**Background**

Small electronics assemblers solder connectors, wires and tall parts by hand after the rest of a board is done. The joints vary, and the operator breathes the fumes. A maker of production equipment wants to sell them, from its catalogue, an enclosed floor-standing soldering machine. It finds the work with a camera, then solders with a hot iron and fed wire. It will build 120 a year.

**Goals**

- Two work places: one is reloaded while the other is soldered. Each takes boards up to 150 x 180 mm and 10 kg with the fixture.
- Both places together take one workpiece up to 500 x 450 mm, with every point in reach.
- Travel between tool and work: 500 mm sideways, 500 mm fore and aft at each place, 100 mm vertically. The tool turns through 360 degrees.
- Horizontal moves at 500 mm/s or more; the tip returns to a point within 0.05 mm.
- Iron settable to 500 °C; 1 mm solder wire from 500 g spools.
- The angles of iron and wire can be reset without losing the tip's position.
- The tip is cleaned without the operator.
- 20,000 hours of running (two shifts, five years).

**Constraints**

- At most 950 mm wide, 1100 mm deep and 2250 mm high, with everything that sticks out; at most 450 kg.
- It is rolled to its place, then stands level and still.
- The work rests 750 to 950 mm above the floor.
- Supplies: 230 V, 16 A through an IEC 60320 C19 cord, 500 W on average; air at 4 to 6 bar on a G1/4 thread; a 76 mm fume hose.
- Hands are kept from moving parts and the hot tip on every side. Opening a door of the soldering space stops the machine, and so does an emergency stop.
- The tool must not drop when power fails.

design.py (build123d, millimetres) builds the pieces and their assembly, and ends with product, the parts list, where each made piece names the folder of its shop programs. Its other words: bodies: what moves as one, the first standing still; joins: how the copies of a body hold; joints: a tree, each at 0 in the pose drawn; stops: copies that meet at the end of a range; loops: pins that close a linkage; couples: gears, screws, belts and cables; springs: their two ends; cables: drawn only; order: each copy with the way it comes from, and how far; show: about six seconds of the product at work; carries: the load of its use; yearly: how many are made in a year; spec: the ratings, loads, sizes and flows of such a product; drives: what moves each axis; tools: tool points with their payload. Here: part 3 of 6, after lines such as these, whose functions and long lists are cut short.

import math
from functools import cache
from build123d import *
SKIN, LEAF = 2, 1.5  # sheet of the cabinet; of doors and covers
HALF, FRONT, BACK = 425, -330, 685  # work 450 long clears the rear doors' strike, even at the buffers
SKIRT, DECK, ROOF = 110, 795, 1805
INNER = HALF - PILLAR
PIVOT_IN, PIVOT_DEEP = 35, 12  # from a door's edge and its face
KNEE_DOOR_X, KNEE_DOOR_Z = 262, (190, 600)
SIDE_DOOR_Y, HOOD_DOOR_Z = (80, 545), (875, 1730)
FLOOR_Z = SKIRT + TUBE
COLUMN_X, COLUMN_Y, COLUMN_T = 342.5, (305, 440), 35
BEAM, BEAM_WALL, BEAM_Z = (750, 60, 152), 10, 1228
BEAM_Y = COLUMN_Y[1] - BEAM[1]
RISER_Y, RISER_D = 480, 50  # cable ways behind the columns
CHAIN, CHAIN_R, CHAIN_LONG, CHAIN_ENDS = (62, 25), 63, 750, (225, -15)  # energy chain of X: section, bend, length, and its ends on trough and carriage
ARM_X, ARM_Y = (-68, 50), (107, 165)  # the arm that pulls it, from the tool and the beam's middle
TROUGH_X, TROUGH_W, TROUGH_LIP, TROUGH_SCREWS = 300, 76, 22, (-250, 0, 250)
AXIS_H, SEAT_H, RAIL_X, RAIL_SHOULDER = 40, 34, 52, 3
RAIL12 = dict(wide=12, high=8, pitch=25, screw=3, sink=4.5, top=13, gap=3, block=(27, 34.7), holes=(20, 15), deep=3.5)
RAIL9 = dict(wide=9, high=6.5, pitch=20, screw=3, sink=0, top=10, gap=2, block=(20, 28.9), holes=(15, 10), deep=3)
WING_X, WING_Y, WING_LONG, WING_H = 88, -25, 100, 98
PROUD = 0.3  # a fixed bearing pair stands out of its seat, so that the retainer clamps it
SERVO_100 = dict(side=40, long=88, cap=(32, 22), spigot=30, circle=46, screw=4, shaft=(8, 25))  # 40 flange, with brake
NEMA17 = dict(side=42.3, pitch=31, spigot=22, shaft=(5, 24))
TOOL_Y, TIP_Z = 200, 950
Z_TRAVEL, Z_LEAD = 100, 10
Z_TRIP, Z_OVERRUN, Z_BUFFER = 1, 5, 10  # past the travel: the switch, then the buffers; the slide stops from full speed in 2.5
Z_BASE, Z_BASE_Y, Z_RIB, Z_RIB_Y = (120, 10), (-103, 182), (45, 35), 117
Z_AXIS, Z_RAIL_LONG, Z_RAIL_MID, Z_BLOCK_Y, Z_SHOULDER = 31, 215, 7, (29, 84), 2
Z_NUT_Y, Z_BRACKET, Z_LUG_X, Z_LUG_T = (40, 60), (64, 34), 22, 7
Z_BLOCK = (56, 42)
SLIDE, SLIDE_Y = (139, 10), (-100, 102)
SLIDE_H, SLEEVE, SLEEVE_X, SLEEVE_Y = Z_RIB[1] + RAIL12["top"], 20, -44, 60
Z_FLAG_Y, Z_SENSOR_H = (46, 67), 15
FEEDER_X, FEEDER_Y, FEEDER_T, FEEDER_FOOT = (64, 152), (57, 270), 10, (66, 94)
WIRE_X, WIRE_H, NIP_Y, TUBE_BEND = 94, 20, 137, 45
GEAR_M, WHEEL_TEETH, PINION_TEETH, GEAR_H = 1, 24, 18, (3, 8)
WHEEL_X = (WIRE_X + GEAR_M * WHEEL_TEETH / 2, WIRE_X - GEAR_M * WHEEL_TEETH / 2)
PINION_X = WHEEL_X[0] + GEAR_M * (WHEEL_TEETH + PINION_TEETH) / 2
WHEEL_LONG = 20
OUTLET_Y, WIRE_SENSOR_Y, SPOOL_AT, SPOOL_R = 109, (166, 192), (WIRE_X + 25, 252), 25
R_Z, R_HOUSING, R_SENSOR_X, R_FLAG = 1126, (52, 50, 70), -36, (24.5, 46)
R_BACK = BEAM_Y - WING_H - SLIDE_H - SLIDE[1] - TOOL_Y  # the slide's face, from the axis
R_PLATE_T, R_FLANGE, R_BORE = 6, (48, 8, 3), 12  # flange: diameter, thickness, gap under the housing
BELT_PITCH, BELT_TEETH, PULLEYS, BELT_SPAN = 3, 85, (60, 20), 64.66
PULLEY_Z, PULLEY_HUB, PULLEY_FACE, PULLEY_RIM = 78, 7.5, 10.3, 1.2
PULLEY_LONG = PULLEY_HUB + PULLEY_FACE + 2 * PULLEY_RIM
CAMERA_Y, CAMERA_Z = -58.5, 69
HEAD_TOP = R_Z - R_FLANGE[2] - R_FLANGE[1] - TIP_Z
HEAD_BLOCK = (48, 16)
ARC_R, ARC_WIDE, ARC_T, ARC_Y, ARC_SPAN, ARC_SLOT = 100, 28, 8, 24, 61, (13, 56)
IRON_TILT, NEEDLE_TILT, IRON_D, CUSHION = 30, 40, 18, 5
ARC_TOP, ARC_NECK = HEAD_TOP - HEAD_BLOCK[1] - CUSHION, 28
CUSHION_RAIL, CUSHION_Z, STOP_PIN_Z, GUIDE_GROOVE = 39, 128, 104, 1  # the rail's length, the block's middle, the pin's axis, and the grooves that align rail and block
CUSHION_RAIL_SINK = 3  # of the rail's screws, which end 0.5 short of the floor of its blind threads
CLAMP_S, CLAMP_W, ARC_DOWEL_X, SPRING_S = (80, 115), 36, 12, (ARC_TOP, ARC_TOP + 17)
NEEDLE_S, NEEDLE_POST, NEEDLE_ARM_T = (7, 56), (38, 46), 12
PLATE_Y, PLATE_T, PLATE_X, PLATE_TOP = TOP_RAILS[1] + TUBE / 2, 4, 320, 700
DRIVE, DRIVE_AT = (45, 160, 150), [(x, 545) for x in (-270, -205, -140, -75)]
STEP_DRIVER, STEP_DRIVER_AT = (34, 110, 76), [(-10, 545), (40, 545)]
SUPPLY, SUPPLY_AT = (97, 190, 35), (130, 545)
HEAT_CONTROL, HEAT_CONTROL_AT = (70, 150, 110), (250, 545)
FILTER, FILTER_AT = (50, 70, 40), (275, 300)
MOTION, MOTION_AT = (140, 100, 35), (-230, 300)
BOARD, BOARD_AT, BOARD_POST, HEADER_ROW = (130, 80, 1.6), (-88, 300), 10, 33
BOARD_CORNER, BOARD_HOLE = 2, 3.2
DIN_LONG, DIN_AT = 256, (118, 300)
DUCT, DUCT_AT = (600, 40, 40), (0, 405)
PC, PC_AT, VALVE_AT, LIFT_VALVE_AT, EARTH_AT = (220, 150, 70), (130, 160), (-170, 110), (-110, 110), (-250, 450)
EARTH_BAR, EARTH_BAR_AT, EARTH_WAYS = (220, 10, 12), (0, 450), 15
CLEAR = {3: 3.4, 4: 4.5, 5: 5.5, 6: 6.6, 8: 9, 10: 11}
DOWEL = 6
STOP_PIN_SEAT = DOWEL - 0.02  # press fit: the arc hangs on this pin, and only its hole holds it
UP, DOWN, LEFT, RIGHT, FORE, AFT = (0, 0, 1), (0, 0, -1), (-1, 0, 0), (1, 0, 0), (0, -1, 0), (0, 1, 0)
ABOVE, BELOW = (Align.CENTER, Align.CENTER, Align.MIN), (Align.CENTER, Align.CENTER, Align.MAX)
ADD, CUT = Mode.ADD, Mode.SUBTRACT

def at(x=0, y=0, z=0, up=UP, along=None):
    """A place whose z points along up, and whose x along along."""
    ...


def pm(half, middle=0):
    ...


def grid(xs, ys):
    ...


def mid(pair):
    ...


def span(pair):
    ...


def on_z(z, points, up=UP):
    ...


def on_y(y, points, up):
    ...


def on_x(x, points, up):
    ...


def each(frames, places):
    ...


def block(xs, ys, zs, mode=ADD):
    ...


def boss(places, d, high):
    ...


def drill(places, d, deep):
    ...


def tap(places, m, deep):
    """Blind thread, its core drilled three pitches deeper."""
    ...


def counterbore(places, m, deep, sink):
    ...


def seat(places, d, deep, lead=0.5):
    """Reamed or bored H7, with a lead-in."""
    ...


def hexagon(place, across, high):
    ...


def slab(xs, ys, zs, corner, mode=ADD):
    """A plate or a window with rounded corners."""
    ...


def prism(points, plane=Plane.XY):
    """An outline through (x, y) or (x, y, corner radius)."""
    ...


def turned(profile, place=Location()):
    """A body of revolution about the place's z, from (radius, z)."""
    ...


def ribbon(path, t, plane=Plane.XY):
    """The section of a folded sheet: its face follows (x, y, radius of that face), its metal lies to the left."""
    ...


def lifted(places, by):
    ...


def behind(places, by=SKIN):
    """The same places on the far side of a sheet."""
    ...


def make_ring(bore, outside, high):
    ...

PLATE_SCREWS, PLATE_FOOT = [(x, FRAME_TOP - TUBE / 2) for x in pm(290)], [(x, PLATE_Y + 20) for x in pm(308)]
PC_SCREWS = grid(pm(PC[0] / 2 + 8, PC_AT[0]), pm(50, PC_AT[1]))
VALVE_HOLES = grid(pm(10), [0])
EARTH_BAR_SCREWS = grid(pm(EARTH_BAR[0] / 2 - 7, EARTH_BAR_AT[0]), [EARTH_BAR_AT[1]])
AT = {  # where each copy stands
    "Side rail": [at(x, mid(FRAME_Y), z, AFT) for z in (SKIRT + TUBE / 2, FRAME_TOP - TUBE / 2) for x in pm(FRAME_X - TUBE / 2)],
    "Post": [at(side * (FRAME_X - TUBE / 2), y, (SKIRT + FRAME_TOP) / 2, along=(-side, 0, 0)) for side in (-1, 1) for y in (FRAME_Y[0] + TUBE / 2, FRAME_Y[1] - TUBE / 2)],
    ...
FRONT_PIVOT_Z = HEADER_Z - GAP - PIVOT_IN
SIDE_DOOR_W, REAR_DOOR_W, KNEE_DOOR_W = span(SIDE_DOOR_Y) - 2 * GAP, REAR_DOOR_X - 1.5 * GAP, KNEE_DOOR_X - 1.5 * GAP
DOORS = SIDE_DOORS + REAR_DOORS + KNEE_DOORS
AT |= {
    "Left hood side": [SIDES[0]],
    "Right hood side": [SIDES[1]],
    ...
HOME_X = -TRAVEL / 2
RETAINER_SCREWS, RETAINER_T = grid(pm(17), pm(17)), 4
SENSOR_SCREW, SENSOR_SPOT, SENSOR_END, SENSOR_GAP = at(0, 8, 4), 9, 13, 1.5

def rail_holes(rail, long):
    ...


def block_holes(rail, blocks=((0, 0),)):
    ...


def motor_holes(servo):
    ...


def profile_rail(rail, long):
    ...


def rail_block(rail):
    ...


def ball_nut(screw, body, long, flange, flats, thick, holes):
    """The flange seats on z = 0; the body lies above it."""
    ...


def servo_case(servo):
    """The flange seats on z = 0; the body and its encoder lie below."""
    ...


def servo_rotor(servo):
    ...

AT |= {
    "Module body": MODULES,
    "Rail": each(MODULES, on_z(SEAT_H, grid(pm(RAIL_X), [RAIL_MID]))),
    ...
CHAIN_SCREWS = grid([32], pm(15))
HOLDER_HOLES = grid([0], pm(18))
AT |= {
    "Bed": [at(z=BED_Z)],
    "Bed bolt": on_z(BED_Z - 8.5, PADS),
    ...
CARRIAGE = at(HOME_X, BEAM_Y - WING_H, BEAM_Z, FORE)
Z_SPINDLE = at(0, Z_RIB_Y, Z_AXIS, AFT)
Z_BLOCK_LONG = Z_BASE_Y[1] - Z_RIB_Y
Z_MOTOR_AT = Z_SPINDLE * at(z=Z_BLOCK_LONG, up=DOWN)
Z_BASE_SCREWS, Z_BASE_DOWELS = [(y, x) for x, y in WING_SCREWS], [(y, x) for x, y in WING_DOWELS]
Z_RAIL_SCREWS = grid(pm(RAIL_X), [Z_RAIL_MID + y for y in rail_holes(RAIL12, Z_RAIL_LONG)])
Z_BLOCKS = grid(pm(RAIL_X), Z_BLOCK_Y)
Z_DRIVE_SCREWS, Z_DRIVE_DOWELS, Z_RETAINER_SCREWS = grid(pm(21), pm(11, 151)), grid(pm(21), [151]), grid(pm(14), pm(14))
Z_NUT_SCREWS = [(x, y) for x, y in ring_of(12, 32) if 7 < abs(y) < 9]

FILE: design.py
Z_BRACKET_SCREWS = grid(pm(26), [mid(Z_NUT_Y)])
Z_STOPS = (Z_NUT_Y[0] - Z_BUFFER - Z_TRAVEL - Z_OVERRUN, Z_NUT_Y[1] + Z_BUFFER + Z_OVERRUN)  # the lugs' faces
Z_BUFFER_HOLES = grid(pm(Z_LUG_X + Z_BUFFER / 2), [22])
Z_SENSORS = [  # on the base's side, clear of the rail; the slide's flag trips them
    at(Z_BASE[0] / 2, Z_FLAG_Y[1] + Z_TRIP + SENSOR_SPOT, Z_SENSOR_H, RIGHT, DOWN), at(Z_BASE[0] / 2, Z_FLAG_Y[0] - Z_TRAVEL - Z_TRIP - SENSOR_SPOT, Z_SENSOR_H, RIGHT, UP)]
Z_FLAG_SCREWS = grid(pm(span(Z_FLAG_Y) / 2 - 4, mid(Z_FLAG_Y)), [SLIDE[1] / 2])
FEEDER_SCREWS, ARM_SCREWS = grid([WIRE_H + FEEDER_T / 2], FEEDER_FOOT), grid(pm(38), [150])
SLEEVE_HOLDER = at(SLEEVE_X, SLEEVE_Y, SLIDE[1], along=AFT)
ARM_TOP, CHAIN_Z = ARM_Y[0] + PLATE_T, BEAM_Y - WING_H - RISER_Y
ARM_HOLDER, SENSOR_BOX_AT = at(SLEEVE_X, ARM_TOP, -165, AFT, UP), at(30, ARM_TOP, -80, AFT)
SENSOR_BOX, SENSOR_BOX_SCREWS = (30, 100, 20), grid([0], pm(44))
R_SCREWS = grid(pm(19), (10, 48))  # x, and height on the R housing


@cache
def make_z_base():
    half, rib = Z_BASE[0] / 2, Z_RIB[0]
    with BuildPart() as base:
        block(pm(half), Z_BASE_Y, (0, Z_BASE[1]))
        lugs = [p for y in (Z_STOPS[0] - Z_LUG_T, Z_STOPS[1]) for p in ((rib, y, 4.5), (Z_LUG_X, y), (Z_LUG_X, y + Z_LUG_T), (rib, y + Z_LUG_T, 4.5))]
        for side in (-1, 1):
            outline = [(half, Z_RIB_Y), (half, Z_BASE_Y[0]), (rib, Z_BASE_Y[0]), *lugs, (rib, Z_RIB_Y)]
            extrude(prism([(side * p[0], *p[1:]) for p in outline]), amount=Z_RIB[1])
            block((side * (RAIL_X + RAIL12["wide"] / 2), side * half), (Z_BASE_Y[0], Z_RIB_Y), (Z_RIB[1], Z_RIB[1] + Z_SHOULDER))  # the rail lies against it
        tap(on_z(Z_RIB[1], Z_RAIL_SCREWS), 3, 8)
        drill(on_z(Z_BASE[1], Z_BASE_SCREWS), CLEAR[6], Z_BASE[1])
        seat(on_z(Z_BASE[1], Z_BASE_DOWELS), DOWEL + 0.05, Z_BASE[1], 0.3)
        drill(on_z(Z_BASE[1], Z_DRIVE_SCREWS), 4, Z_BASE[1])
        seat(on_z(Z_BASE[1], Z_DRIVE_DOWELS), DOWEL, Z_BASE[1], 0.3)
        drill(on_z(Z_BASE[1], ARM_SCREWS), 5, Z_BASE[1])
        tap(each(Z_SENSORS, [at(0, 8)]), 3, 7)
    return base.part


@cache
def make_z_drive_block():
    motor, top = Z_SPINDLE * Pos(0, 0, Z_BLOCK_LONG), Z_BASE[1] + Z_BLOCK[1]
    with BuildPart() as drive:
        block(pm(Z_BLOCK[0] / 2), (Z_RIB_Y + PROUD, Z_BASE_Y[1]), (Z_BASE[1], top))
        seat(behind([Z_SPINDLE], -PROUD), 22, 14 - PROUD)  # two 708 bearings
        drill([motor], 18, Z_BLOCK_LONG)
        drill([motor], 24, Z_BLOCK_LONG - 19)
        seat([motor], SERVO_100["spigot"], 3.5)
        slab(pm(7), (143, 173), (Z_AXIS + 7, top), 6, CUT)  # key way to the coupling
        tap(each([Z_MOTOR_AT], on_z(0, motor_holes(SERVO_100), DOWN)), 4, 9)
        tap(each([Z_SPINDLE], on_z(PROUD, Z_RETAINER_SCREWS, DOWN)), 3, 7)
        counterbore(on_z(top, Z_DRIVE_SCREWS), 4, Z_BLOCK[1], 20)
        seat(on_z(Z_BASE[1], Z_DRIVE_DOWELS, DOWN), DOWEL + 0.05, 7, 0.3)
    return drive.part


@cache
def make_z_retainer():
    with BuildPart() as plate:
        slab(pm(20), pm(20), (-RETAINER_T, 0), 3)
        drill([at()], 18, RETAINER_T)
        drill(on_z(0, Z_RETAINER_SCREWS), CLEAR[3], RETAINER_T)
    return plate.part


@cache
def make_z_nut_bracket():
    with BuildPart() as bracket:
        block(pm(Z_BRACKET[0] / 2), Z_NUT_Y, (SLIDE_H - Z_BRACKET[1], SLIDE_H))
        seat([at(0, Z_NUT_Y[0], Z_AXIS, FORE)], 24, span(Z_NUT_Y))
        tap(on_y(Z_NUT_Y[0], [(x, Z_AXIS + y) for x, y in Z_NUT_SCREWS], FORE), 4, 10)
        tap(on_z(SLIDE_H, Z_BRACKET_SCREWS), 4, 12)
        drill(on_y(Z_NUT_Y[0], Z_BUFFER_HOLES, FORE), 4, span(Z_NUT_Y))
    return bracket.part


@cache
def make_z_slide():
    belt = R_Z + PULLEY_Z + PULLEY_LONG / 2 - BEAM_Z
    with BuildPart() as slide:
        slab(pm(SLIDE[0] / 2), SLIDE_Y, (0, SLIDE[1]), 4)
        slab((-32, 42), pm(15, belt), (0, SLIDE[1]), 7, CUT)  # room for pulley and belt
        counterbore(on_z(SLIDE[1], block_holes(RAIL12, Z_BLOCKS)), 3, SLIDE[1], 3)
        counterbore(on_z(SLIDE[1], Z_BRACKET_SCREWS), 4, SLIDE[1], 4.5)
        counterbore(on_z(0, [(x, R_Z + z - BEAM_Z) for x, z in R_SCREWS] + FEEDER_SCREWS, DOWN), 5, SLIDE[1], 5.5)
        drill(each([SLEEVE_HOLDER], on_z(0, HOLDER_HOLES)), 4, SLIDE[1])
        tap(on_x(SLIDE[0] / 2, Z_FLAG_SCREWS, RIGHT), 3, 7)
    return slide.part


@cache
def make_z_flag():
    """x up the slide, y forward from its back."""
    with BuildPart() as flag:
        slab(Z_FLAG_Y, (Z_SENSOR_H - 7 - SLIDE_H, SLIDE[1]), (0, SKIN), 1)
        drill(on_z(SKIN, Z_FLAG_SCREWS), CLEAR[3], SKIN)
    return flag.part


@cache
def make_z_rail():
    return profile_rail(RAIL12, Z_RAIL_LONG)


@cache
def make_z_rail_block():
    return rail_block(RAIL12)

@cache
def make_z_screw():
    with BuildPart() as screw:
        turned([(0, -202), (5.2, -202), (6, -201), (6, 0), (4, 0), (4, 22), (3, 22), (3, 37.5), (2.5, 38), (0, 38)])
    return screw.part


@cache
def make_z_nut():
    return ball_nut(12, 24, 22, 40, 30, 8, Z_NUT_SCREWS)


@cache
def make_z_servo():
    return servo_case(SERVO_100)


@cache
def make_z_servo_rotor():
    return servo_rotor(SERVO_100)


@cache
def make_conduit_arm():
    with BuildPart() as arm:
        path = [(CHAIN_Z - CHAIN[0] / 2, ARM_Y[0]), (0, ARM_Y[0], 2 * PLATE_T), (0, ARM_Y[1])]
        extrude(ribbon(path, PLATE_T, Plane((ARM_X[1], 0, 0), UP, LEFT)), amount=span(ARM_X))
        drill(on_z(0, ARM_SCREWS), CLEAR[5], PLATE_T)
        drill(on_y(ARM_TOP, [(CHAIN_ENDS[1] + x, CHAIN_Z + y) for x, y in CHAIN_SCREWS], AFT), CLEAR[4], PLATE_T)
        drill(each([ARM_HOLDER], on_z(0, HOLDER_HOLES)) + each([SENSOR_BOX_AT], on_z(0, SENSOR_BOX_SCREWS)), 4, PLATE_T)
    return arm.part


@cache
def make_sensor_box():
    wide, long, high = SENSOR_BOX
    with BuildPart() as box:
        slab(pm(wide / 2), pm(long / 2), (0, 5), 4)
        slab(pm(wide / 2), pm(long / 2 - 12), (0, high), 4)
        boss(on_z(high, grid(pm(7), (-22, 0, 22))), 8, 6)  # M8 sockets
        drill(on_z(5, SENSOR_BOX_SCREWS), CLEAR[4], 5)
    return box.part


AT |= {
    "Z base": [CARRIAGE],
    "Z base screw": each([CARRIAGE], on_z(Z_BASE[1], Z_BASE_SCREWS)),
    "Z rail": each([CARRIAGE], on_z(Z_RIB[1], grid(pm(RAIL_X), [Z_RAIL_MID]))),
    "Z rail screw": each([CARRIAGE], on_z(Z_RIB[1] + RAIL12["high"] - RAIL12["sink"], Z_RAIL_SCREWS)),
    "Z rail block": each([CARRIAGE], on_z(Z_RIB[1], Z_BLOCKS)),
    "Z buffer": each([CARRIAGE], on_y(Z_NUT_Y[0], Z_BUFFER_HOLES, FORE) + on_y(Z_NUT_Y[1], Z_BUFFER_HOLES, AFT)),
    "Z sensor": each([CARRIAGE], Z_SENSORS),
    "Z sensor screw": each(each([CARRIAGE], Z_SENSORS), [SENSOR_SCREW]),
    "Z drive block": [CARRIAGE],
    "Z drive screw": each([CARRIAGE], on_z(Z_BASE[1] + Z_BLOCK[1] - 20, Z_DRIVE_SCREWS)),
    "Z drive dowel": each([CARRIAGE], on_z(Z_BASE[1] - 6, Z_DRIVE_DOWELS)),
    "Z bearing outer": each([CARRIAGE * Z_SPINDLE], [at(), at(z=7)]),
    "Z bearing inner": each([CARRIAGE * Z_SPINDLE], [at(), at(z=7)]),
    "Z retainer": [CARRIAGE * Z_SPINDLE],
    "Z retainer screw": each([CARRIAGE * Z_SPINDLE], on_z(-RETAINER_T, Z_RETAINER_SCREWS, DOWN)),
    "Z screw": [CARRIAGE * Z_SPINDLE],
    "Z nut": [CARRIAGE * at(0, Z_NUT_Y[0], Z_AXIS, AFT)],
    "Z lock nut": [CARRIAGE * Z_SPINDLE * Pos(0, 0, 14)],
    "Z coupling": [CARRIAGE * Z_SPINDLE * Pos(0, 0, 25)],
    "Z servo": [CARRIAGE * Z_MOTOR_AT],
    "Z servo rotor": [CARRIAGE * Z_MOTOR_AT],
    "Z servo screw": each([CARRIAGE * Z_MOTOR_AT], on_z(-8, motor_holes(SERVO_100), DOWN)),
    "Z nut bracket": [CARRIAGE],
    "Z nut screw": each([CARRIAGE], on_y(Z_NUT_Y[0] - 8, [(x, Z_AXIS + y) for x, y in Z_NUT_SCREWS], FORE)),
    "Z slide": [CARRIAGE * Pos(0, 0, SLIDE_H)],
    "Z block screw": each([CARRIAGE], on_z(SLIDE_H + SLIDE[1] - 3, block_holes(RAIL12, Z_BLOCKS))),
    "Z bracket screw": each([CARRIAGE], on_z(SLIDE_H + SLIDE[1] - 4.5, Z_BRACKET_SCREWS)),
    "Z flag": [CARRIAGE * at(SLIDE[0] / 2, 0, SLIDE_H, RIGHT)],
    "Z flag screw": each([CARRIAGE * Pos(0, 0, SLIDE_H)], on_x(SLIDE[0] / 2 + SKIN, Z_FLAG_SCREWS, RIGHT)),
    "Sleeve holder": [CARRIAGE * Pos(0, 0, SLIDE_H) * SLEEVE_HOLDER],
    "Sleeve holder screw": each([CARRIAGE * Pos(0, 0, SLIDE_H) * SLEEVE_HOLDER], on_z(5, HOLDER_HOLES)),
    "Conduit arm": [CARRIAGE],
    "Arm screw": each([CARRIAGE], on_z(-PLATE_T, ARM_SCREWS, DOWN)),
    "Conduit holder": [CARRIAGE * ARM_HOLDER],
    "Sensor box": [CARRIAGE * SENSOR_BOX_AT],
    "Holder screw": each([CARRIAGE * ARM_HOLDER], on_z(5, HOLDER_HOLES)) + each([CARRIAGE * SENSOR_BOX_AT], on_z(5, SENSOR_BOX_SCREWS)),
}

# ================= R axis, camera and soldering head
R_UNIT = at(HOME_X, TOOL_Y, R_Z)
TIP = at(HOME_X, TOOL_Y, TIP_Z)
IRON, NEEDLE = TIP * Rot(0, -IRON_TILT, 0), TIP * Rot(0, NEEDLE_TILT, 0)  # z from the tip along each
R_FRONT, R_TOP = R_BACK - R_HOUSING[1], R_HOUSING[2]
R_PLATE_SCREWS, CAMERA_SCREWS, MOUNT_SCREWS = grid(pm(20), pm(18)), grid([0], (84, 104)), grid(pm(20), [46])
NEMA_HOLES = grid(pm(NEMA17["pitch"] / 2), pm(NEMA17["pitch"] / 2))
HEAD_SCREWS, FLANGE_DOWEL, R_FLAG_SCREWS = grid(pm(13), pm(13)), [(0, -17)], grid(pm(19), [24])
NECK_SCREWS, NECK_DOWELS = (grid(pm(x), [HEAD_TOP - HEAD_BLOCK[1] / 2]) for x in (9, 18))
ARC_DOWELS = [(x, math.sqrt(ARC_R**2 - x * x)) for x in pm(ARC_DOWEL_X)]  # they run in the arc's slots and keep iron and needle aimed at its centre
IRON_RAIL_Y = ARC_Y + ARC_T - GUIDE_GROOVE + RAIL9["top"]
IRON_SLIDE_Y = (IRON_RAIL_Y - GUIDE_GROOVE, IRON_RAIL_Y - GUIDE_GROOVE + ARC_T)
IRON_RAIL_Z, SPRING_Y = HEAD_TOP - HEAD_BLOCK[1] - CUSHION_RAIL / 2 - 0.5, ARC_Y + (ARC_T - GUIDE_GROOVE) / 2
IRON_RAIL, IRON_BLOCK = (at(0, IRON_RAIL_Y, z, FORE) for z in (IRON_RAIL_Z, CUSHION_Z))
IRON_RAIL_SCREWS = grid([0], [IRON_RAIL_Z + z for z in rail_holes(RAIL9, CUSHION_RAIL)])
IRON_BLOCK_SCREWS, CLAMP_SCREWS = block_holes(RAIL9, [(0, CUSHION_Z)]), grid(pm(13.5), [mid(CLAMP_S)])
FLANGE_Z = -R_FLANGE[2] - R_FLANGE[1]
R_SENSOR = at(R_SENSOR_X, 0, FLANGE_Z + SKIN + SENSOR_GAP + SENSOR_END, LEFT, FORE)
R_SHAFT_TOP = 108
R_SHAFT = [(R_BORE / 2, FLANGE_Z - 2), (8.5, FLANGE_Z - 2), (8.98, FLANGE_Z - 1.5), (8.98, FLANGE_Z), (R_FLANGE[0] / 2, FLANGE_Z), (R_FLANGE[0] / 2, -R_FLANGE[2]),
           (11.8, -R_FLANGE[2]), (11.8, 0), (10, 0), (10, 94), (9.2, 94), (9.2, 97), (10, 97), (10, R_SHAFT_TOP - 1), (9, R_SHAFT_TOP), (R_BORE / 2, R_SHAFT_TOP)]
R_SPACER = [(10.05, 0), (11.8, 0), (11.8, PULLEY_Z - R_TOP), (10.05, PULLEY_Z - R_TOP)]
BELT_Z = PULLEY_Z + PULLEY_HUB + PULLEY_RIM + PULLEY_FACE / 2


@cache
def make_r_housing():
    with BuildPart() as housing:
        block((R_SENSOR_X, R_HOUSING[0] / 2), (R_FRONT, R_BACK), (0, R_TOP))
        seat([at(z=R_TOP), at(up=DOWN)], 31.98, 7)  # 6804 bearings, pressed in
        drill([at(z=R_TOP)], 29, R_TOP)
        tap(on_z(R_TOP, R_PLATE_SCREWS), 4, 8)
        tap(on_y(R_BACK, R_SCREWS, AFT), 5, 12.5)
        tap(on_y(R_FRONT, MOUNT_SCREWS, FORE), 5, 10)
        tap([R_SENSOR * at(0, 8)], 3, 7)
    return housing.part


@cache
def make_r_motor_plate():
    with BuildPart() as plate:
        slab((-R_HOUSING[0] / 2, BELT_SPAN + 27), (R_FRONT, R_BACK - 0.5), (0, R_PLATE_T), 3)
        drill([at(z=R_PLATE_T)], 29, R_PLATE_T)
        drill(on_z(R_PLATE_T, R_PLATE_SCREWS), CLEAR[4], R_PLATE_T)
        with BuildSketch():  # the motor slides to tighten the belt
            with Locations((BELT_SPAN, 0)):
                SlotCenterToCenter(4, NEMA17["spigot"] + 0.2)
                with Locations(*NEMA_HOLES):
                    SlotCenterToCenter(4, CLEAR[3])
        extrude(amount=R_PLATE_T, mode=CUT)
    return plate.part


@cache
def make_r_shaft():
    with BuildPart() as shaft:
        turned(R_SHAFT)
        drill(on_z(-R_FLANGE[2], HEAD_SCREWS), 4, R_FLANGE[1])
        seat(on_z(FLANGE_Z, FLANGE_DOWEL, DOWN), DOWEL + 0.05, R_FLANGE[1], 0.3)
    return shaft.part


@cache
def make_r_spacer():
    with BuildPart() as spacer:
        turned(R_SPACER)
    return spacer.part


@cache
def make_stepper(long):
    """NEMA 17; the flange seats on z = 0, the body lies below."""
    with BuildPart() as motor:
        Box(NEMA17["side"], NEMA17["side"], long, align=BELOW)
        chamfer(motor.edges().filter_by(Axis.Z), 4.5)
        boss([at()], NEMA17["spigot"], 2)
        drill([at(z=2)], NEMA17["shaft"][0] + 0.1, 30)
        drill(on_z(0, NEMA_HOLES), 3, 4.5)
    return motor.part


@cache
def make_stepper_shaft():
    d, long = NEMA17["shaft"]
    with BuildPart() as shaft:
        turned([(0, -27.9), (d / 2, -27.9), (d / 2, long - 0.3), (d / 2 - 0.3, long), (0, long)])
        block((d / 2 - 0.5, d), pm(d), (long - 15, long), CUT)
    return shaft.part


@cache
def make_pulley(teeth, bore, hub):
    """HTD 3M, with a set screw along x."""
    r = teeth * BELT_PITCH / (2 * math.pi) - 0.38
    with BuildPart() as pulley:
        boss([at()], hub, PULLEY_HUB)
        boss([at(z=PULLEY_HUB), at(z=PULLEY_LONG - PULLEY_RIM)], 2 * r + 4.6, PULLEY_RIM)
        with BuildSketch(Plane.XY.offset(PULLEY_HUB + PULLEY_RIM)):
            Circle(r)
            with PolarLocations(r - 0.3, teeth):
                Circle(0.98, mode=CUT)
        extrude(amount=PULLEY_FACE)
        drill([at(z=PULLEY_LONG)], bore, PULLEY_LONG)
        drill([at(hub / 2, 0, PULLEY_HUB / 2, RIGHT)], 3, hub / 2)
    return pulley.part


@cache
def make_belt():
    big, small = (teeth * BELT_PITCH / (2 * math.pi) for teeth in PULLEYS)
    lean = math.asin((big - small) / BELT_SPAN)
    nx, ny = math.sin(lean), math.cos(lean)
    with BuildPart() as belt:
        with BuildSketch():
            for off, mode in ((0.8, ADD), (-0.38, CUT)):
                a, b = big + off, small + off
                with BuildLine():
                    Line((a * nx, a * ny), (BELT_SPAN + b * nx, b * ny))
                    ThreePointArc((BELT_SPAN + b * nx, b * ny), (BELT_SPAN + b, 0), (BELT_SPAN + b * nx, -b * ny))
                    Line((BELT_SPAN + b * nx, -b * ny), (a * nx, -a * ny))
                    ThreePointArc((a * nx, -a * ny), (-a, 0), (a * nx, a * ny))
                make_face(mode=mode)
            with Locations(*[((big - 0.55) * nx + s * ny, side * ((big - 0.55) * ny - s * nx)) for side in (-1, 1) for s in range(10, 56, BELT_PITCH)]):
                Circle(0.95)
        extrude(amount=4.5, both=True)
    return belt.part


@cache
def make_camera_mount():
    face = CAMERA_Y + 14.5
    with BuildPart() as mount:
        block(pm(R_HOUSING[0] / 2), (face, R_FRONT), (36, 114))
        block(pm(R_HOUSING[0] / 2), (face + 10, R_FRONT), (R_TOP, 114), CUT)  # clears the pulley
        counterbore(on_y(face, MOUNT_SCREWS, FORE), 5, R_FRONT - face, 6)
        counterbore(on_y(face + 10, CAMERA_SCREWS, AFT), 3, 10, 3.5)
    return mount.part


@cache
def make_camera():
    with BuildPart() as camera:
        slab(pm(14.5), pm(14.5), (0, 42), 2)
        drill([at(up=DOWN)], 25.4, 5)  # C-mount
        drill(on_y(14.5, [(x, z - CAMERA_Z) for x, z in CAMERA_SCREWS], AFT), 3, 4.5)
    return camera.part


@cache
def make_lens():
    with BuildPart() as lens:
        turned([(0, -52), (11, -52), (11, -55), (14, -55), (14, -44.6), (13, -44.6), (13, -41.4), (14, -41.4), (14, -30), (13, -30), (13, -26), (14, -26), (14, 0), (12.7, 0), (12.7, 4), (0, 4)])
    return lens.part


@cache
def make_ring_light():
    with BuildPart() as light:
        turned([(14, -47), (14, -39), (22, -39), (22, -47), (30, -47), (30, -63), (27, -63), (16, -56), (14, -56)])
        drill([at(0, -22, -43, FORE)], 3, 9)
    return light.part


@cache
def make_head_block():
    wide, high = HEAD_BLOCK
    on_back = lambda points: on_y(IRON_SLIDE_Y[0], [(x, z - HEAD_TOP) for x, z in points], AFT)
    with BuildPart() as head:
        block(pm(wide / 2), (-wide / 2, IRON_SLIDE_Y[0]), (-high, 0))
        seat([at()], 18, 2.5)  # the shaft's spigot
        drill([at()], 13, high)
        counterbore(on_z(-high, HEAD_SCREWS, DOWN), 4, high, 8)
        seat(on_z(0, FLANGE_DOWEL) + on_back(NECK_DOWELS), DOWEL, 7, 0.3)
        tap(on_z(0, R_FLAG_SCREWS), 3, 7)
        tap(on_back(NECK_SCREWS), 5, 10)
        drill([at(0, SPRING_Y, -high, DOWN)], 5, span(SPRING_S) - CUSHION)
    return head.part


@cache
def make_r_flag():
    """Half a ring: it covers the home sensor from 0 to +180 degrees, so the axis always knows which way home lies."""
    with BuildPart() as flag:
        with BuildSketch():
            Circle(R_FLAG[1])
            Circle(R_FLAG[0], mode=CUT)
            Rectangle(2 * R_FLAG[1], R_FLAG[1], align=(Align.CENTER, Align.MAX), mode=CUT)
        extrude(amount=SKIN)
        drill(on_z(SKIN, R_FLAG_SCREWS), CLEAR[3], SKIN)
    return flag.part


def on_arc(r, tilt):
    return (-r * math.sin(math.radians(tilt)), r * math.cos(math.radians(tilt)))


ARC_TICKS = [(on_arc(ARC_R + 8 - 2 * (tilt % 15 == 0), side * tilt), on_arc(ARC_R + 12.5, side * tilt)) for side in (-1, 1) for tilt in range(25, 60, 5)]


@cache
def make_arc():
    """Centred on the tip, so that iron and needle tilt about it; it carries both on the cushion. y up, z toward the iron."""
    near, far, root = ARC_R - ARC_WIDE / 2, ARC_R + ARC_WIDE / 2, 14
    with BuildPart() as arc:
        with BuildSketch() as outline:
            with BuildLine():
                ThreePointArc(*[on_arc(near, tilt) for tilt in (-ARC_SPAN, 0, ARC_SPAN)])
                for side in (-1, 1):
                    Line(on_arc(near, side * ARC_SPAN), on_arc(far, side * ARC_SPAN))
                    ThreePointArc(*[on_arc(far, side * tilt) for tilt in (ARC_SPAN, 40, root)])
                Polyline(on_arc(far, root), (-ARC_NECK / 2, ARC_TOP), (ARC_NECK / 2, ARC_TOP), on_arc(far, -root))
            make_face()
            for side in (-1, 1):
                fillet(outline.vertices().sort_by_distance(on_arc(far, side * root))[0], 10)
                SlotArc(Edge.make_three_point_arc(*[on_arc(ARC_R, side * tilt) for tilt in (ARC_SLOT[0], mid(ARC_SLOT), ARC_SLOT[1])]), DOWEL + 0.05, mode=CUT)
            with Locations((0, STOP_PIN_Z - CUSHION / 2 - 1)):  # the arc hangs on the stop pin
                SlotOverall(DOWEL + CUSHION + 2, CLEAR[6], rotation=90, mode=CUT)
        extrude(amount=ARC_T)
        block(pm(RAIL9["block"][0] / 2 + 0.025), (near - 2, ARC_TOP), (0, GUIDE_GROOVE), CUT)
        counterbore(on_z(ARC_T, IRON_BLOCK_SCREWS), 3, ARC_T, 1.5)
        with BuildSketch(Plane.XY.offset(ARC_T)):  # a tick every 5 degrees
            for a, b in ARC_TICKS:
                SlotCenterPoint((Vector(a) + Vector(b)) / 2, b, 1)
        extrude(amount=-0.3, mode=CUT)
    return arc.part


@cache
def make_iron_slide():
    """Hangs from the head block, with the cushion's upright rail in a groove."""
    wide, high = HEAD_BLOCK
    front, back = IRON_SLIDE_Y
    half = [(wide / 2, HEAD_TOP), (wide / 2, HEAD_TOP - high), (wide / 4, STOP_PIN_Z - 7)]
    with BuildPart() as slide:
        extrude(prism(half + [(-x, z) for x, z in half[::-1]], Plane.XZ.offset(-back)), amount=back - front)
        block(pm(RAIL9["wide"] / 2 + 0.025), (front, IRON_RAIL_Y), (0, HEAD_TOP), CUT)
        counterbore(on_y(back, IRON_RAIL_SCREWS, AFT), 3, ARC_T, CUSHION_RAIL_SINK)
        drill(on_y(back, NECK_SCREWS, AFT), CLEAR[5], ARC_T)
        seat(on_y(front, NECK_DOWELS, FORE), DOWEL + 0.05, ARC_T, 0.3)
        seat([at(0, back, STOP_PIN_Z, AFT)], STOP_PIN_SEAT, ARC_T, 0.3)
    return slide.part


@cache
def make_iron_clamp():
    with BuildPart() as clamp:
        block(pm(CLAMP_W / 2), (0.3, ARC_Y), CLAMP_S)
        drill([at(z=CLAMP_S[1])], IRON_D, span(CLAMP_S))
        tap(on_y(0.3, CLAMP_SCREWS, FORE), 4, 12.5)
        seat(on_y(ARC_Y, ARC_DOWELS, AFT), DOWEL, 7, 0.3)
        tap([at(0, ARC_Y, ARC_R, AFT)], 5, 11.5)
    return clamp.part


@cache
def make_clamp_cap():
    with BuildPart() as cap:
        block(pm(CLAMP_W / 2), (-14, -0.3), CLAMP_S)
        drill([at(z=CLAMP_S[1])], IRON_D, span(CLAMP_S))
        drill(on_y(-14, CLAMP_SCREWS, FORE), CLEAR[4], 14)
    return cap.part


@cache
def make_iron_rail():
    return profile_rail(RAIL9, CUSHION_RAIL)


@cache
def make_iron_block():
    return rail_block(RAIL9)


CUSHION_SPRING = dict(wire=0.4, outer=4.5, active_coils=12, free_length=20)  # with the weight that it carries, the tip presses with 5 to 6.5 N


@cache
def make_cushion_spring():
    return make_ring(CUSHION_SPRING["outer"] - 2 * CUSHION_SPRING["wire"], CUSHION_SPRING["outer"], span(SPRING_S))


@cache
def make_iron():
    """The clamp grips it between two collars, so a new one goes back to the same place; its lead plugs into its top."""
    r, low, high = IRON_D / 2, CLAMP_S[0], CLAMP_S[1] + 0.1
    with BuildPart() as iron:
        turned([(0, 22), (4.5, 22), (4.5, 56), (7, 58), (7, 68), (r, 70), (r, 130), (6, 132), (7, 132), (7, 142), (4, 146), (0, 146)])
        boss([at(z=low, up=DOWN), at(z=high)], IRON_D + 4, 4)
    return iron.part


@cache
def make_iron_tip():
    with BuildPart() as tip:
        turned([(0, 0), (0.5, 0), (1.4, 8), (2.8, 14), (2.8, 22), (0, 22)])
    return tip.part


@cache
def make_needle_holder():
    """The needle is set up, down and sideways in its wide hole, and locked by two nuts."""
    half = [(8, NEEDLE_POST[0]), (8, NEEDLE_POST[1] + 14, 10), (ARC_DOWEL_X + 6, ARC_R - 8), (ARC_DOWEL_X + 6, ARC_R + 8)]
    with BuildPart() as holder:
        extrude(prism(half + [(-p[0], *p[1:]) for p in half[::-1]], Plane.XZ.offset(-ARC_Y)), amount=NEEDLE_ARM_T)
        block(pm(8), (-8, ARC_Y), NEEDLE_POST)
        drill([at(z=NEEDLE_POST[1])], 7.5, span(NEEDLE_POST))
        seat(on_y(ARC_Y, ARC_DOWELS, AFT), DOWEL, 7, 0.3)
        drill([at(0, ARC_Y, ARC_R, AFT)], 5, NEEDLE_ARM_T)
    return holder.part


@cache
def make_needle():
    mouth, top = NEEDLE_S
    with BuildPart() as needle:
        turned([(0.7, mouth), (1.1, mouth), (1.1, 26), (3, 30), (3, top), (2.05, top), (2.05, top - 14), (0.7, top - 17)])
    return needle.part


NEEDLE_WASHERS = [NEEDLE * at(z=NEEDLE_POST[0], up=DOWN), NEEDLE * at(z=NEEDLE_POST[1])]
AT |= {
    "R housing": [R_UNIT],
    "R housing screw": each([R_UNIT], on_y(R_BACK + SLIDE[1] - 5.5, R_SCREWS, AFT)),
    "R bearing outer": each([R_UNIT], [at(), at(z=R_TOP - 7)]),
    "R bearing inner": each([R_UNIT], [at(), at(z=R_TOP - 7)]),
    "R shaft": [R_UNIT],
    "R spacer": [R_UNIT * Pos(0, 0, R_TOP)],
    "R motor plate": [R_UNIT * Pos(0, 0, R_TOP)],
    "R plate screw": each([R_UNIT], on_z(R_TOP + R_PLATE_T, R_PLATE_SCREWS)),
    "R sensor": [R_UNIT * R_SENSOR],
    "R sensor screw": [R_UNIT * R_SENSOR * SENSOR_SCREW],
    "R motor": [R_UNIT * Pos(BELT_SPAN, 0, R_TOP)],
    "R motor shaft": [R_UNIT * Pos(BELT_SPAN, 0, R_TOP)],
    "R motor screw": each([R_UNIT * Pos(BELT_SPAN, 0, 0)], on_z(R_TOP + R_PLATE_T, NEMA_HOLES)),
    "Large pulley": [R_UNIT * Pos(0, 0, PULLEY_Z)],
    "Small pulley": [R_UNIT * Pos(BELT_SPAN, 0, PULLEY_Z)],
    "Pulley set screw": each([R_UNIT], [at(x + 5, 0, PULLEY_Z + PULLEY_HUB / 2, RIGHT) for x in (10, BELT_SPAN + 2)]),
    "Belt": [R_UNIT * Pos(0, 0, BELT_Z)],
    "R lock nut": [R_UNIT * Pos(0, 0, PULLEY_Z + PULLEY_LONG)],
    "Camera mount": [R_UNIT],
    "Mount screw": each([R_UNIT], on_y(CAMERA_Y + 14.5 + 6, MOUNT_SCREWS, FORE)),
    "Camera": [R_UNIT * Pos(0, CAMERA_Y, CAMERA_Z)],
    "Camera screw": each([R_UNIT], on_y(CAMERA_Y + 14.5 + 6.5, CAMERA_SCREWS, AFT)),
    "Lens": [R_UNIT * Pos(0, CAMERA_Y, CAMERA_Z)],
    "Ring light": [R_UNIT * Pos(0, CAMERA_Y, CAMERA_Z)],
    "Light set screw": [R_UNIT * at(0, CAMERA_Y - 21, CAMERA_Z - 43, FORE)],
    "Head block": [TIP * Pos(0, 0, HEAD_TOP)],
    "R flag": [TIP * Pos(0, 0, HEAD_TOP)],
    "R flag screw": each([TIP], on_z(HEAD_TOP + SKIN, R_FLAG_SCREWS)),
    "Head screw": each([TIP], on_z(HEAD_TOP - 8, HEAD_SCREWS, DOWN)),
    "Head dowel": each([TIP], on_z(HEAD_TOP - 6, FLANGE_DOWEL) + on_y(IRON_SLIDE_Y[0] - 6, NECK_DOWELS, AFT)),
    "Arc": [TIP * at(0, ARC_Y + ARC_T, 0, FORE)],
    "Neck screw": each([TIP], on_y(IRON_SLIDE_Y[1], NECK_SCREWS, AFT)),
    "Arc screw": each([IRON, NEEDLE], [at(0, ARC_Y + ARC_T + 1, ARC_R, AFT)]),
    "Arc washer": each([IRON, NEEDLE], [at(0, ARC_Y + ARC_T, ARC_R, AFT)]),
    "Arc dowel": each([IRON, NEEDLE], on_y(ARC_Y - 6, ARC_DOWELS, AFT)),
    "Iron slide": [TIP],
    "Stop pin": [TIP * at(0, IRON_SLIDE_Y[1] - 20.5, STOP_PIN_Z, AFT)],
    "Iron rail": [TIP * IRON_RAIL],
    "Iron rail screw": each([TIP], on_y(IRON_SLIDE_Y[1] - CUSHION_RAIL_SINK, IRON_RAIL_SCREWS, AFT)),
    "Iron block": [TIP * IRON_BLOCK],
    "Iron clamp": [IRON],
    "Iron block screw": each([TIP], on_y(ARC_Y + 1.5, IRON_BLOCK_SCREWS, FORE)),
    "Clamp cap": [IRON],
    "Clamp screw": each([IRON], on_y(-14, CLAMP_SCREWS, FORE)),
    "Iron": [IRON],
    "Iron tip": [IRON],
    "Cushion spring": [TIP * Pos(0, SPRING_Y, SPRING_S[0])],
    "Needle holder": [NEEDLE],
    "Needle": [NEEDLE],
    "Needle washer": NEEDLE_WASHERS,
    "Needle nut": lifted(NEEDLE_WASHERS, 1.6),
}

# ================= Wire feeder, on the Z slide, straight over the hollow R shaft
FEEDER = CARRIAGE * at(WIRE_H, up=LEFT, along=UP)
FEEDER_SEAT = SLIDE_H + SLIDE[1]
OUTLET, OUTLET_SCREWS = (28, 14, 28), grid(pm(9, WIRE_X), [OUTLET_Y])
WIRE_SENSOR_SCREWS = grid(pm(10), [0])
WHEEL_TOP = GEAR_H[0] + WHEEL_LONG
WIRE_Z = WIRE_H - GEAR_H[0]
TIP_R = GEAR_M * (WHEEL_TEETH + 2) / 2
WHEEL_SEAT = 15.99 / 2  # two 625 bearings, pressed in
WHEEL_BACK = [(WHEEL_SEAT, 0), (TIP_R, 0), (TIP_R, span(GEAR_H)), (10, span(GEAR_H)), (10, WHEEL_LONG - 6)]
WHEEL_BORE = [(WHEEL_SEAT, WHEEL_LONG), (WHEEL_SEAT, WHEEL_LONG - 5), (7, WHEEL_LONG - 5), (7, 5), (WHEEL_SEAT, 5)]
GUIDE_WHEEL = WHEEL_BACK + [(11.75, WHEEL_LONG - 6), (11.75, WIRE_Z - 1.5), (11.35, WIRE_Z), (11.75, WIRE_Z + 1.5), (11.75, WHEEL_LONG)] + WHEEL_BORE  # a 150 degree groove centres the wire
SCORING_WHEEL = WHEEL_BACK + [(11, WHEEL_LONG - 6), (11, WIRE_Z - 0.37), (12.2, WIRE_Z - 0.05), (12.2, WIRE_Z + 0.05), (11, WIRE_Z + 0.37), (11, WHEEL_LONG)] + WHEEL_BORE  # a 30 degree edge opens it to its flux
PINION = [(2.5, 0), (GEAR_M * (PINION_TEETH + 2) / 2, 0), (GEAR_M * (PINION_TEETH + 2) / 2, span(GEAR_H)), (7, span(GEAR_H)), (7, 11), (2.5, 11)]
OUTLET_NOZZLE = [(1.2, -15), (5.5, -15), (6, -14.5), (6, 0), (2.4, 0), (2.4, 2), (3, 2), (3, 14), (2.4, 14.6), (2.4, 20), (1.7, 26), (1.2, 26)]
OUTLET_AT = FEEDER * at(WIRE_X, OUTLET_Y - OUTLET[1] / 2, WIRE_H, AFT)
FITTING_AT = at(z=OUTLET_NOZZLE[0][1], up=DOWN)
SPINDLE_LONG, FEED_MOTOR_LONG = 54, 48
SPOOL_SPINDLE = [(0, -10), (2.4, -10), (3, -9.4), (3, -2), (2.3, -2), (2.3, 0), (13, 0), (13, 3), (9.8, 3), (9.8, SPINDLE_LONG - 1), (8.8, SPINDLE_LONG), (0, SPINDLE_LONG)]
BACKLASH = 0.1


def gear_teeth(teeth, turn=0):
    """Cuts involute gaps, 20 degrees, into a blank's gear rim; a tooth lies on +x, turned by turn."""
    pitch = GEAR_M * teeth / 2
    base, root, tip = pitch * math.cos(math.radians(20)), pitch - 1.25 * GEAR_M, pitch + 1.2 * GEAR_M
    involute = lambda r: math.tan(math.acos(base / r)) - math.acos(base / r)
    half_gap = lambda r: (math.pi * GEAR_M / 2 + BACKLASH) / (2 * pitch) - involute(pitch) + involute(max(r, base))
    flank = [(r * math.cos(half_gap(r)), r * math.sin(half_gap(r))) for r in (base + (tip - base) * k / 4 for k in range(5))]
    foot = (root * math.cos(half_gap(base)), root * math.sin(half_gap(base)))
    with BuildSketch(mode=Mode.PRIVATE) as gap:
        with BuildLine():
            for side in (-1, 1):
                Spline(*[(x, side * y) for x, y in flank])
            Polyline(flank[0], foot, (foot[0], -foot[1]), (flank[0][0], -flank[0][1]))
            Line(flank[-1], (flank[-1][0], -flank[-1][1]))
        make_face()
    with BuildSketch() as gaps:
        with PolarLocations(0, teeth, turn + 180 / teeth):
            add(gap.sketch)
    extrude(gaps.sketch, amount=span(GEAR_H), dir=UP, mode=CUT)


@cache
def make_feeder_plate():
    with BuildPart() as plate:
        (back, front), (low, top), knee = FEEDER_X, FEEDER_Y, SLIDE_Y[1] + 10
        outline = [(FEEDER_SEAT, low), (WIRE_X, low, 6), (front, knee, 6), (front, top, 6), (back, top, 6), (back, knee, 8), (FEEDER_SEAT, SLIDE_Y[1])]
        extrude(prism(outline), amount=-FEEDER_T)
        tap(on_x(FEEDER_SEAT, grid(FEEDER_FOOT, [-FEEDER_T / 2]), LEFT), 5, 12.5)
        seat([at(PINION_X, NIP_Y, -FEEDER_T, DOWN)], NEMA17["spigot"] + 0.1, FEEDER_T)
        counterbore(on_z(0, [(PINION_X + x, NIP_Y + y) for x, y in NEMA_HOLES]), 3, FEEDER_T, 3.5)
        drill([at(WHEEL_X[0], NIP_Y)], 5, FEEDER_T)
        with BuildSketch():  # the scoring wheel's axle moves for wire of 0.3 to 2
            with Locations((WHEEL_X[1] - 0.2, NIP_Y)):
                SlotCenterToCenter(1.6, 5.2)
        extrude(amount=-FEEDER_T, mode=CUT)
        drill([at(FEEDER_X[0], NIP_Y, -FEEDER_T / 2, LEFT)], 4, WHEEL_X[1] - FEEDER_X[0])  # gap screw
        drill(on_z(0, OUTLET_SCREWS + [(WIRE_X + x, y) for y in WIRE_SENSOR_Y for x, _ in WIRE_SENSOR_SCREWS]), 3, FEEDER_T)
        drill([at(*SPOOL_AT)], 6, FEEDER_T)
    return plate.part


@cache
def make_guide_wheel():
    with BuildPart() as wheel:
        turned(GUIDE_WHEEL)
        gear_teeth(WHEEL_TEETH)
    return wheel.part


@cache
def make_scoring_wheel():
    with BuildPart() as wheel:
        turned(SCORING_WHEEL)
        gear_teeth(WHEEL_TEETH)
    return wheel.part


@cache
def make_pinion():
    with BuildPart() as pinion:
        turned(PINION)
        gear_teeth(PINION_TEETH)
        drill([at(7, 0, 8, RIGHT)], 3, 7)
    return pinion.part


@cache
def make_outlet_block():
    with BuildPart() as outlet:
        Box(*OUTLET, align=ABOVE)
        drill([at(0, OUTLET[1] / 2, WIRE_H, AFT)], 6, OUTLET[1])
        counterbore(on_z(OUTLET[2], [(x - WIRE_X, 0) for x, _ in OUTLET_SCREWS]), 3, OUTLET[2], 15)
    return outlet.part


@cache
def make_outlet_nozzle():
    with BuildPart() as nozzle:
        turned(OUTLET_NOZZLE)
        tap([FITTING_AT], 6, 7)
    return nozzle.part


@cache
def make_tube_fitting():
    with BuildPart() as fitting:
        turned([(0, -5), (3, -5), (3, 0), (4.9, 0), (4.9, 14.5), (2.95, 14.5), (2.95, 15.6), (4, 15.6), (4, 16.7), (0, 16.7)])
        hexagon(at(), 10, 4)
        drill([at(z=16.7)], 4.2, 15)
        drill([at(z=16.7)], 3, 22)
    return fitting.part


@cache
def make_wire_sensor():
    with BuildPart() as sensor:
        block(pm(15), pm(9), (0, 4))
        block(pm(6), pm(9), (0, WIRE_H + 7))
        drill([at(0, 9, WIRE_H, AFT)], 3, 18)
        drill(on_z(4, WIRE_SENSOR_SCREWS), CLEAR[3], 4)
    return sensor.part


@cache
def make_spool_spindle():
    with BuildPart() as spindle:
        turned(SPOOL_SPINDLE)
        tap([at(z=SPINDLE_LONG)], 6, 14)
    return spindle.part


@cache
def make_spool():
    with BuildPart() as spool:
        turned([(10, 3.3), (31, 3.3), (31, 6), (SPOOL_R - 0.5, 6), (SPOOL_R - 0.5, 51), (31, 51), (31, 53.7), (10, 53.7)])
    return spool.part


@cache
def make_thumb_screw():
    with BuildPart() as screw:
        turned([(0, -12), (3, -12), (3, 0), (14, 0), (14, 6, 1), (0, 6)])
    return screw.part


AXLES = each([FEEDER], on_z(0, grid(WHEEL_X, [NIP_Y])))
FEED_MOTOR = FEEDER * Pos(PINION_X, NIP_Y, -FEEDER_T) * Rot(0, 0, 180 / PINION_TEETH)
AT |= {
    "Feeder plate": [FEEDER],
    "Feeder screw": each([CARRIAGE], on_z(SLIDE_H + 5.5, FEEDER_SCREWS, DOWN)),
    "Feed motor": [FEEDER * Pos(PINION_X, NIP_Y, -FEEDER_T)],
    "Feed motor shaft": [FEED_MOTOR],
    "Feed motor screw": each([FEEDER * Pos(PINION_X, NIP_Y, 0)], on_z(-3.5, NEMA_HOLES)),
    "Pinion": [FEED_MOTOR * Pos(0, 0, FEEDER_T + GEAR_H[0])],
    "Pinion set screw": [FEED_MOTOR * at(7, 0, FEEDER_T + GEAR_H[0] + 8, RIGHT)],
    "Guide wheel": [AXLES[0] * Pos(0, 0, GEAR_H[0])],
    "Scoring wheel": [AXLES[1] * Pos(0, 0, GEAR_H[0]) * Rot(0, 0, 180 / WHEEL_TEETH)],
    "Wheel bearing outer": each(AXLES, [at(z=GEAR_H[0]), at(z=WHEEL_TOP - 5)]),
    "Wheel bearing inner": each(AXLES, [at(z=GEAR_H[0]), at(z=WHEEL_TOP - 5)]),
    "Short sleeve": AXLES,
    "Long sleeve": lifted(AXLES, GEAR_H[0] + 5),
    "Fixed axle": lifted(AXLES[:1], WHEEL_TOP),
    "Sliding axle": lifted(AXLES[1:], WHEEL_TOP),
    "Axle washer": behind(AXLES[1:], FEEDER_T),
    "Axle nut": behind(AXLES[1:], FEEDER_T + 1),
    "Gap screw": [FEEDER * at(WHEEL_X[1] - 22.5, NIP_Y, -FEEDER_T / 2, LEFT)],
    "Gap nut": [FEEDER * at(FEEDER_X[0], NIP_Y, -FEEDER_T / 2, LEFT)],
    "Outlet block": [FEEDER * Pos(WIRE_X, OUTLET_Y, 0)],
    "Outlet screw": each([FEEDER], on_z(OUTLET[2] - 15, OUTLET_SCREWS)),
    "Outlet nozzle": [OUTLET_AT],
    "Tube fitting": [OUTLET_AT * FITTING_AT],
    "Jam sensor": [FEEDER * Pos(WIRE_X, WIRE_SENSOR_Y[0], 0)],
    "Wire sensor": [FEEDER * Pos(WIRE_X, WIRE_SENSOR_Y[1], 0)],
    "Wire sensor screw": each(each([FEEDER], on_z(4, grid([WIRE_X], WIRE_SENSOR_Y))), on_z(0, WIRE_SENSOR_SCREWS)),
    "Spool spindle": [FEEDER * Pos(*SPOOL_AT, 0)],
    "Spool": [FEEDER * Pos(*SPOOL_AT, 0)],
    "Spool screw": [FEEDER * Pos(*SPOOL_AT, SPINDLE_LONG)],
}

# ================= Electrics
PLATE = at(0, PLATE_Y + PLATE_T, 0, AFT, LEFT)
HEADER_X = {"supply": 50, "controller": -32, "lamp": 1, "head": 21, "relay": -1, "buttons": 18, "valve": 40}
LIMIT_X = [7 * k - 50 for k in range(6)]
BOARD_HOLES = grid(pm(BOARD[0] / 2 - 5), pm(BOARD[1] / 2 - 5))

DIN_SCREWS = grid(pm(DIN_LONG / 2 - 8, DIN_AT[0]), [DIN_AT[1]])
DUCT_SCREWS = grid((-250, 0, 250), [DUCT_AT[1]])
CASES = [(DRIVE, p) for p in DRIVE_AT] + [(STEP_DRIVER, p) for p in STEP_DRIVER_AT] + [(SUPPLY, SUPPLY_AT), (HEAT_CONTROL, HEAT_CONTROL_AT), (FILTER, FILTER_AT), (MOTION, MOTION_AT)]
CASE_SCREWS = [(x, y + off) for size, (x, y) in CASES for off in pm(size[1] / 2 + 7)]
BREAKER, CONTACTOR, SAFETY_RELAY, TERMINALS = (36, 84, 70), (45, 78, 84), (45, 100, 110), (74, 50, 42)
DIN_X = {"Safety relay": 16, "Contactor": 62, "Second contactor": 108, "Breaker": 149, "Terminals": 205}
BLOW_PORTS, LIFT_PORTS = (-12, 12), (-27, -9, 9, 27)  # in and out; in, on to the blow valve, and the cylinder's two ends


@cache
def make_electrical_plate():
    with BuildPart() as plate:
        path = [(32 - PLATE_T, FLOOR_Z + SKIN), (-PLATE_T, FLOOR_Z + SKIN, 2 * PLATE_T), (-PLATE_T, PLATE_TOP)]
        extrude(ribbon([(-z, *rest) for z, *rest in path], PLATE_T, Plane((0, 0, 0), DOWN, RIGHT)), amount=PLATE_X, both=True)
        drill(on_z(0, PLATE_SCREWS), CLEAR[5], PLATE_T)
        drill(on_y(FLOOR_Z + SKIN, [(x, y - PLATE_Y - PLATE_T) for x, y in PLATE_FOOT], FORE), CLEAR[4], PLATE_T)
        drill(on_z(0, CASE_SCREWS + DIN_SCREWS + DUCT_SCREWS), 4, PLATE_T)
        drill(on_z(0, [(BOARD_AT[0] + x, BOARD_AT[1] + y) for x, y in BOARD_HOLES]), 3, PLATE_T)
        slab(pm(200), (185, 220), (-PLATE_T, 0), 12, CUT)  # leads to the front bay
    return plate.part


@cache
def make_case(size, fins=0):
    """A unit with two fixing lugs, plugs on its face, and a heat sink on one side."""
    wide, high, deep = size
    with BuildPart() as case:
        block(pm(wide / 2), pm(high / 2), (0, deep - 8))
        block(pm(10), pm(high / 2 + 13), (0, 2))
        drill(on_z(2, grid([0], pm(high / 2 + 7))), CLEAR[4], 2)
        for y in (-0.35 * high, 0, 0.35 * high):
            block(pm(0.3 * wide), pm(0.1 * high, y), (deep - 8, deep))
        for k in range(fins):
            block((wide / 2 - 8, wide / 2), pm(high / 2), (10 + 12 * k, 18 + 12 * k), CUT)
    return case.part


@cache
def make_din_rail():  # EN 60715, 35 x 7.5
    with BuildPart() as rail:
        half = [(13.5, 0), (13.5, 6.5), (17.5, 6.5), (17.5, 7.5), (12.5, 7.5), (12.5, 1)]
        extrude(prism(half + [(-y, z) for y, z in half[::-1]], Plane.YZ), amount=DIN_LONG / 2, both=True)
        drill(on_z(1, [(x - DIN_AT[0], 0) for x, _ in DIN_SCREWS]), CLEAR[4], 1)
    return rail.part


@cache
def make_din_unit(size, poles):
    """Clips over the rail's lips."""
    wide, high, deep = size
    with BuildPart() as unit:
        half = [(17.5, 7.5), (17.5, 6.5), (17, 6.5), (17.5, 4), (high / 2, 4), (high / 2, 0.7 * deep), (0.27 * high, 0.7 * deep), (0.27 * high, deep)]
        extrude(prism(half + [(-y, z) for y, z in half[::-1]], Plane.YZ), amount=wide / 2, both=True)
        drill(on_z(0.7 * deep, grid([wide * ((k + 0.5) / poles - 0.5) for k in range(poles)], pm(0.39 * high))), 4, 5)
    return unit.part


@cache
def make_duct():
    long, wide, deep = DUCT
    with BuildPart() as duct:
        Box(long, wide, deep, align=ABOVE)
        block(pm(long / 2), pm(wide / 2 - 1.5), (1.5, deep), CUT)
        with Locations((0, 0, 10)):
            with GridLocations(30, 1, 19, 1):
                Box(12, wide, deep, align=ABOVE, mode=CUT)
        drill(on_z(1.5, [(x, 0) for x, _ in DUCT_SCREWS]), CLEAR[4], 1.5)
    return duct.part


@cache
def make_interface_board():
    with BuildPart() as board:
        slab(pm(BOARD[0] / 2), pm(BOARD[1] / 2), (0, BOARD[2]), BOARD_CORNER)
        drill(on_z(BOARD[2], BOARD_HOLES), BOARD_HOLE, BOARD[2])
    return board.part


@cache
def make_computer():
    wide, deep, high = PC
    with BuildPart() as computer:
        Box(wide, deep, high, align=ABOVE)
        block(pm(wide / 2 + 15), pm(deep / 2 - 10), (0, 2))
        drill(on_z(2, [(x - PC_AT[0], y - PC_AT[1]) for x, y in PC_SCREWS]), CLEAR[4], 2)
        with Locations((0, 0, high)):
            with GridLocations(12, 1, 17, 1):
                Box(7, deep, 12, align=BELOW, mode=CUT)
    return computer.part


@cache
def make_valve(ports):
    """With a push-in fitting at each of these places."""
    half = ports[-1] + 8
    with BuildPart() as valve:
        block(pm(16), pm(half), (0, 21))
        block(pm(12), (half, half + 42), (0, 30))  # coil
        boss(on_z(21, grid([0], ports)), 11, 15)
        drill(on_z(21, VALVE_HOLES), CLEAR[4], 21)
    return valve.part


@cache
def make_earth_lug():
    with BuildPart() as lug:
        boss([at()], 10, 1)
        block(pm(2.5), (0, 18), (0, 1))
        boss([at(0, 10, 2.8, AFT)], 5, 8)
        drill([at(z=1)], 4.3, 1)
    return lug.part


EARTH_WAY_X = [12 * (k - (EARTH_WAYS - 1) / 2) for k in range(EARTH_WAYS)]


@cache
def make_earth_bar():
    long, wide, high = EARTH_BAR
    with BuildPart() as bar:
        Box(long, wide, high, align=ABOVE)
        boss(on_z(high, grid(EARTH_WAY_X, [0])), 7, 3)  # clamp screws
        drill(on_y(wide / 2, grid(EARTH_WAY_X, [high / 2]), AFT), 5, wide)
        drill(on_z(high, [(x - EARTH_BAR_AT[0], 0) for x, _ in EARTH_BAR_SCREWS]), CLEAR[4], high)
    return bar.part


# Earth studs are capped while the coat goes on, so each lug lies on a bare flange. A place's y is the way its wire leaves
DOOR_WIDTHS = [wide for wide in (SIDE_DOOR_W, REAR_DOOR_W, KNEE_DOOR_W) for _ in range(2)]
DOOR_ENDS = [side * span(zs) / 2 for zs in (HOOD_DOOR_Z, HOOD_DOOR_Z, KNEE_DOOR_Z) for side in (-1, 1)]  # the jamb that an earth wire crosses to
LEAF_STUD, JAMB_STUD, JAMB_STUD_DEEP = 37, 90, 35  # from the pivot; the last from the door's face
LEAF_EARTHS = [door * at(wide - PIVOT_IN - LEAF_STUD, end - math.copysign(40, end), LEAF, along=FORE) for door, wide, end in zip(DOORS, DOOR_WIDTHS, DOOR_ENDS)]
LEAF_EARTHS += [at(23 - INNER, LEAF, FRONT_PIVOT_Z - LEAF_STUD, AFT, LEFT)]
JAMB_EARTHS = [door * at(wide - PIVOT_IN - JAMB_STUD, end, JAMB_STUD_DEEP, (0, -end, 0), (0, 0, -end)) for door, wide, end in zip(DOORS[:4], DOOR_WIDTHS, DOOR_ENDS)]
JAMB_EARTHS += [at(-INNER, JAMB_STUD_DEEP, FRONT_PIVOT_Z - JAMB_STUD, RIGHT)]
HOOD_EARTHS = [at(side * (HALF - SKIN), 565, DECK + 45, (-side, 0, 0), (0, 0, -side)) for side in (-1, 1)] + [at(-305, BACK - SKIN, DECK + 45, FORE, UP)]
PANEL_EARTHS = [at(side * (HALF - LEAF), 400, 260, (-side, 0, 0), (0, side, 0)) for side in (-1, 1)] + [at(0, BACK, 260, FORE, LEFT)]
ROOF_EARTH, TROUGH_EARTH = at(-300, 520, ROOF - SKIN, DOWN, FORE), at(-250, COLUMN_Y[1] + TROUGH_W, 1230, AFT)
EARTHS = LEAF_EARTHS + JAMB_EARTHS + HOOD_EARTHS + PANEL_EARTHS + [ROOF_EARTH, TROUGH_EARTH, at(*EARTH_AT, FLOOR_Z + SKIN)]
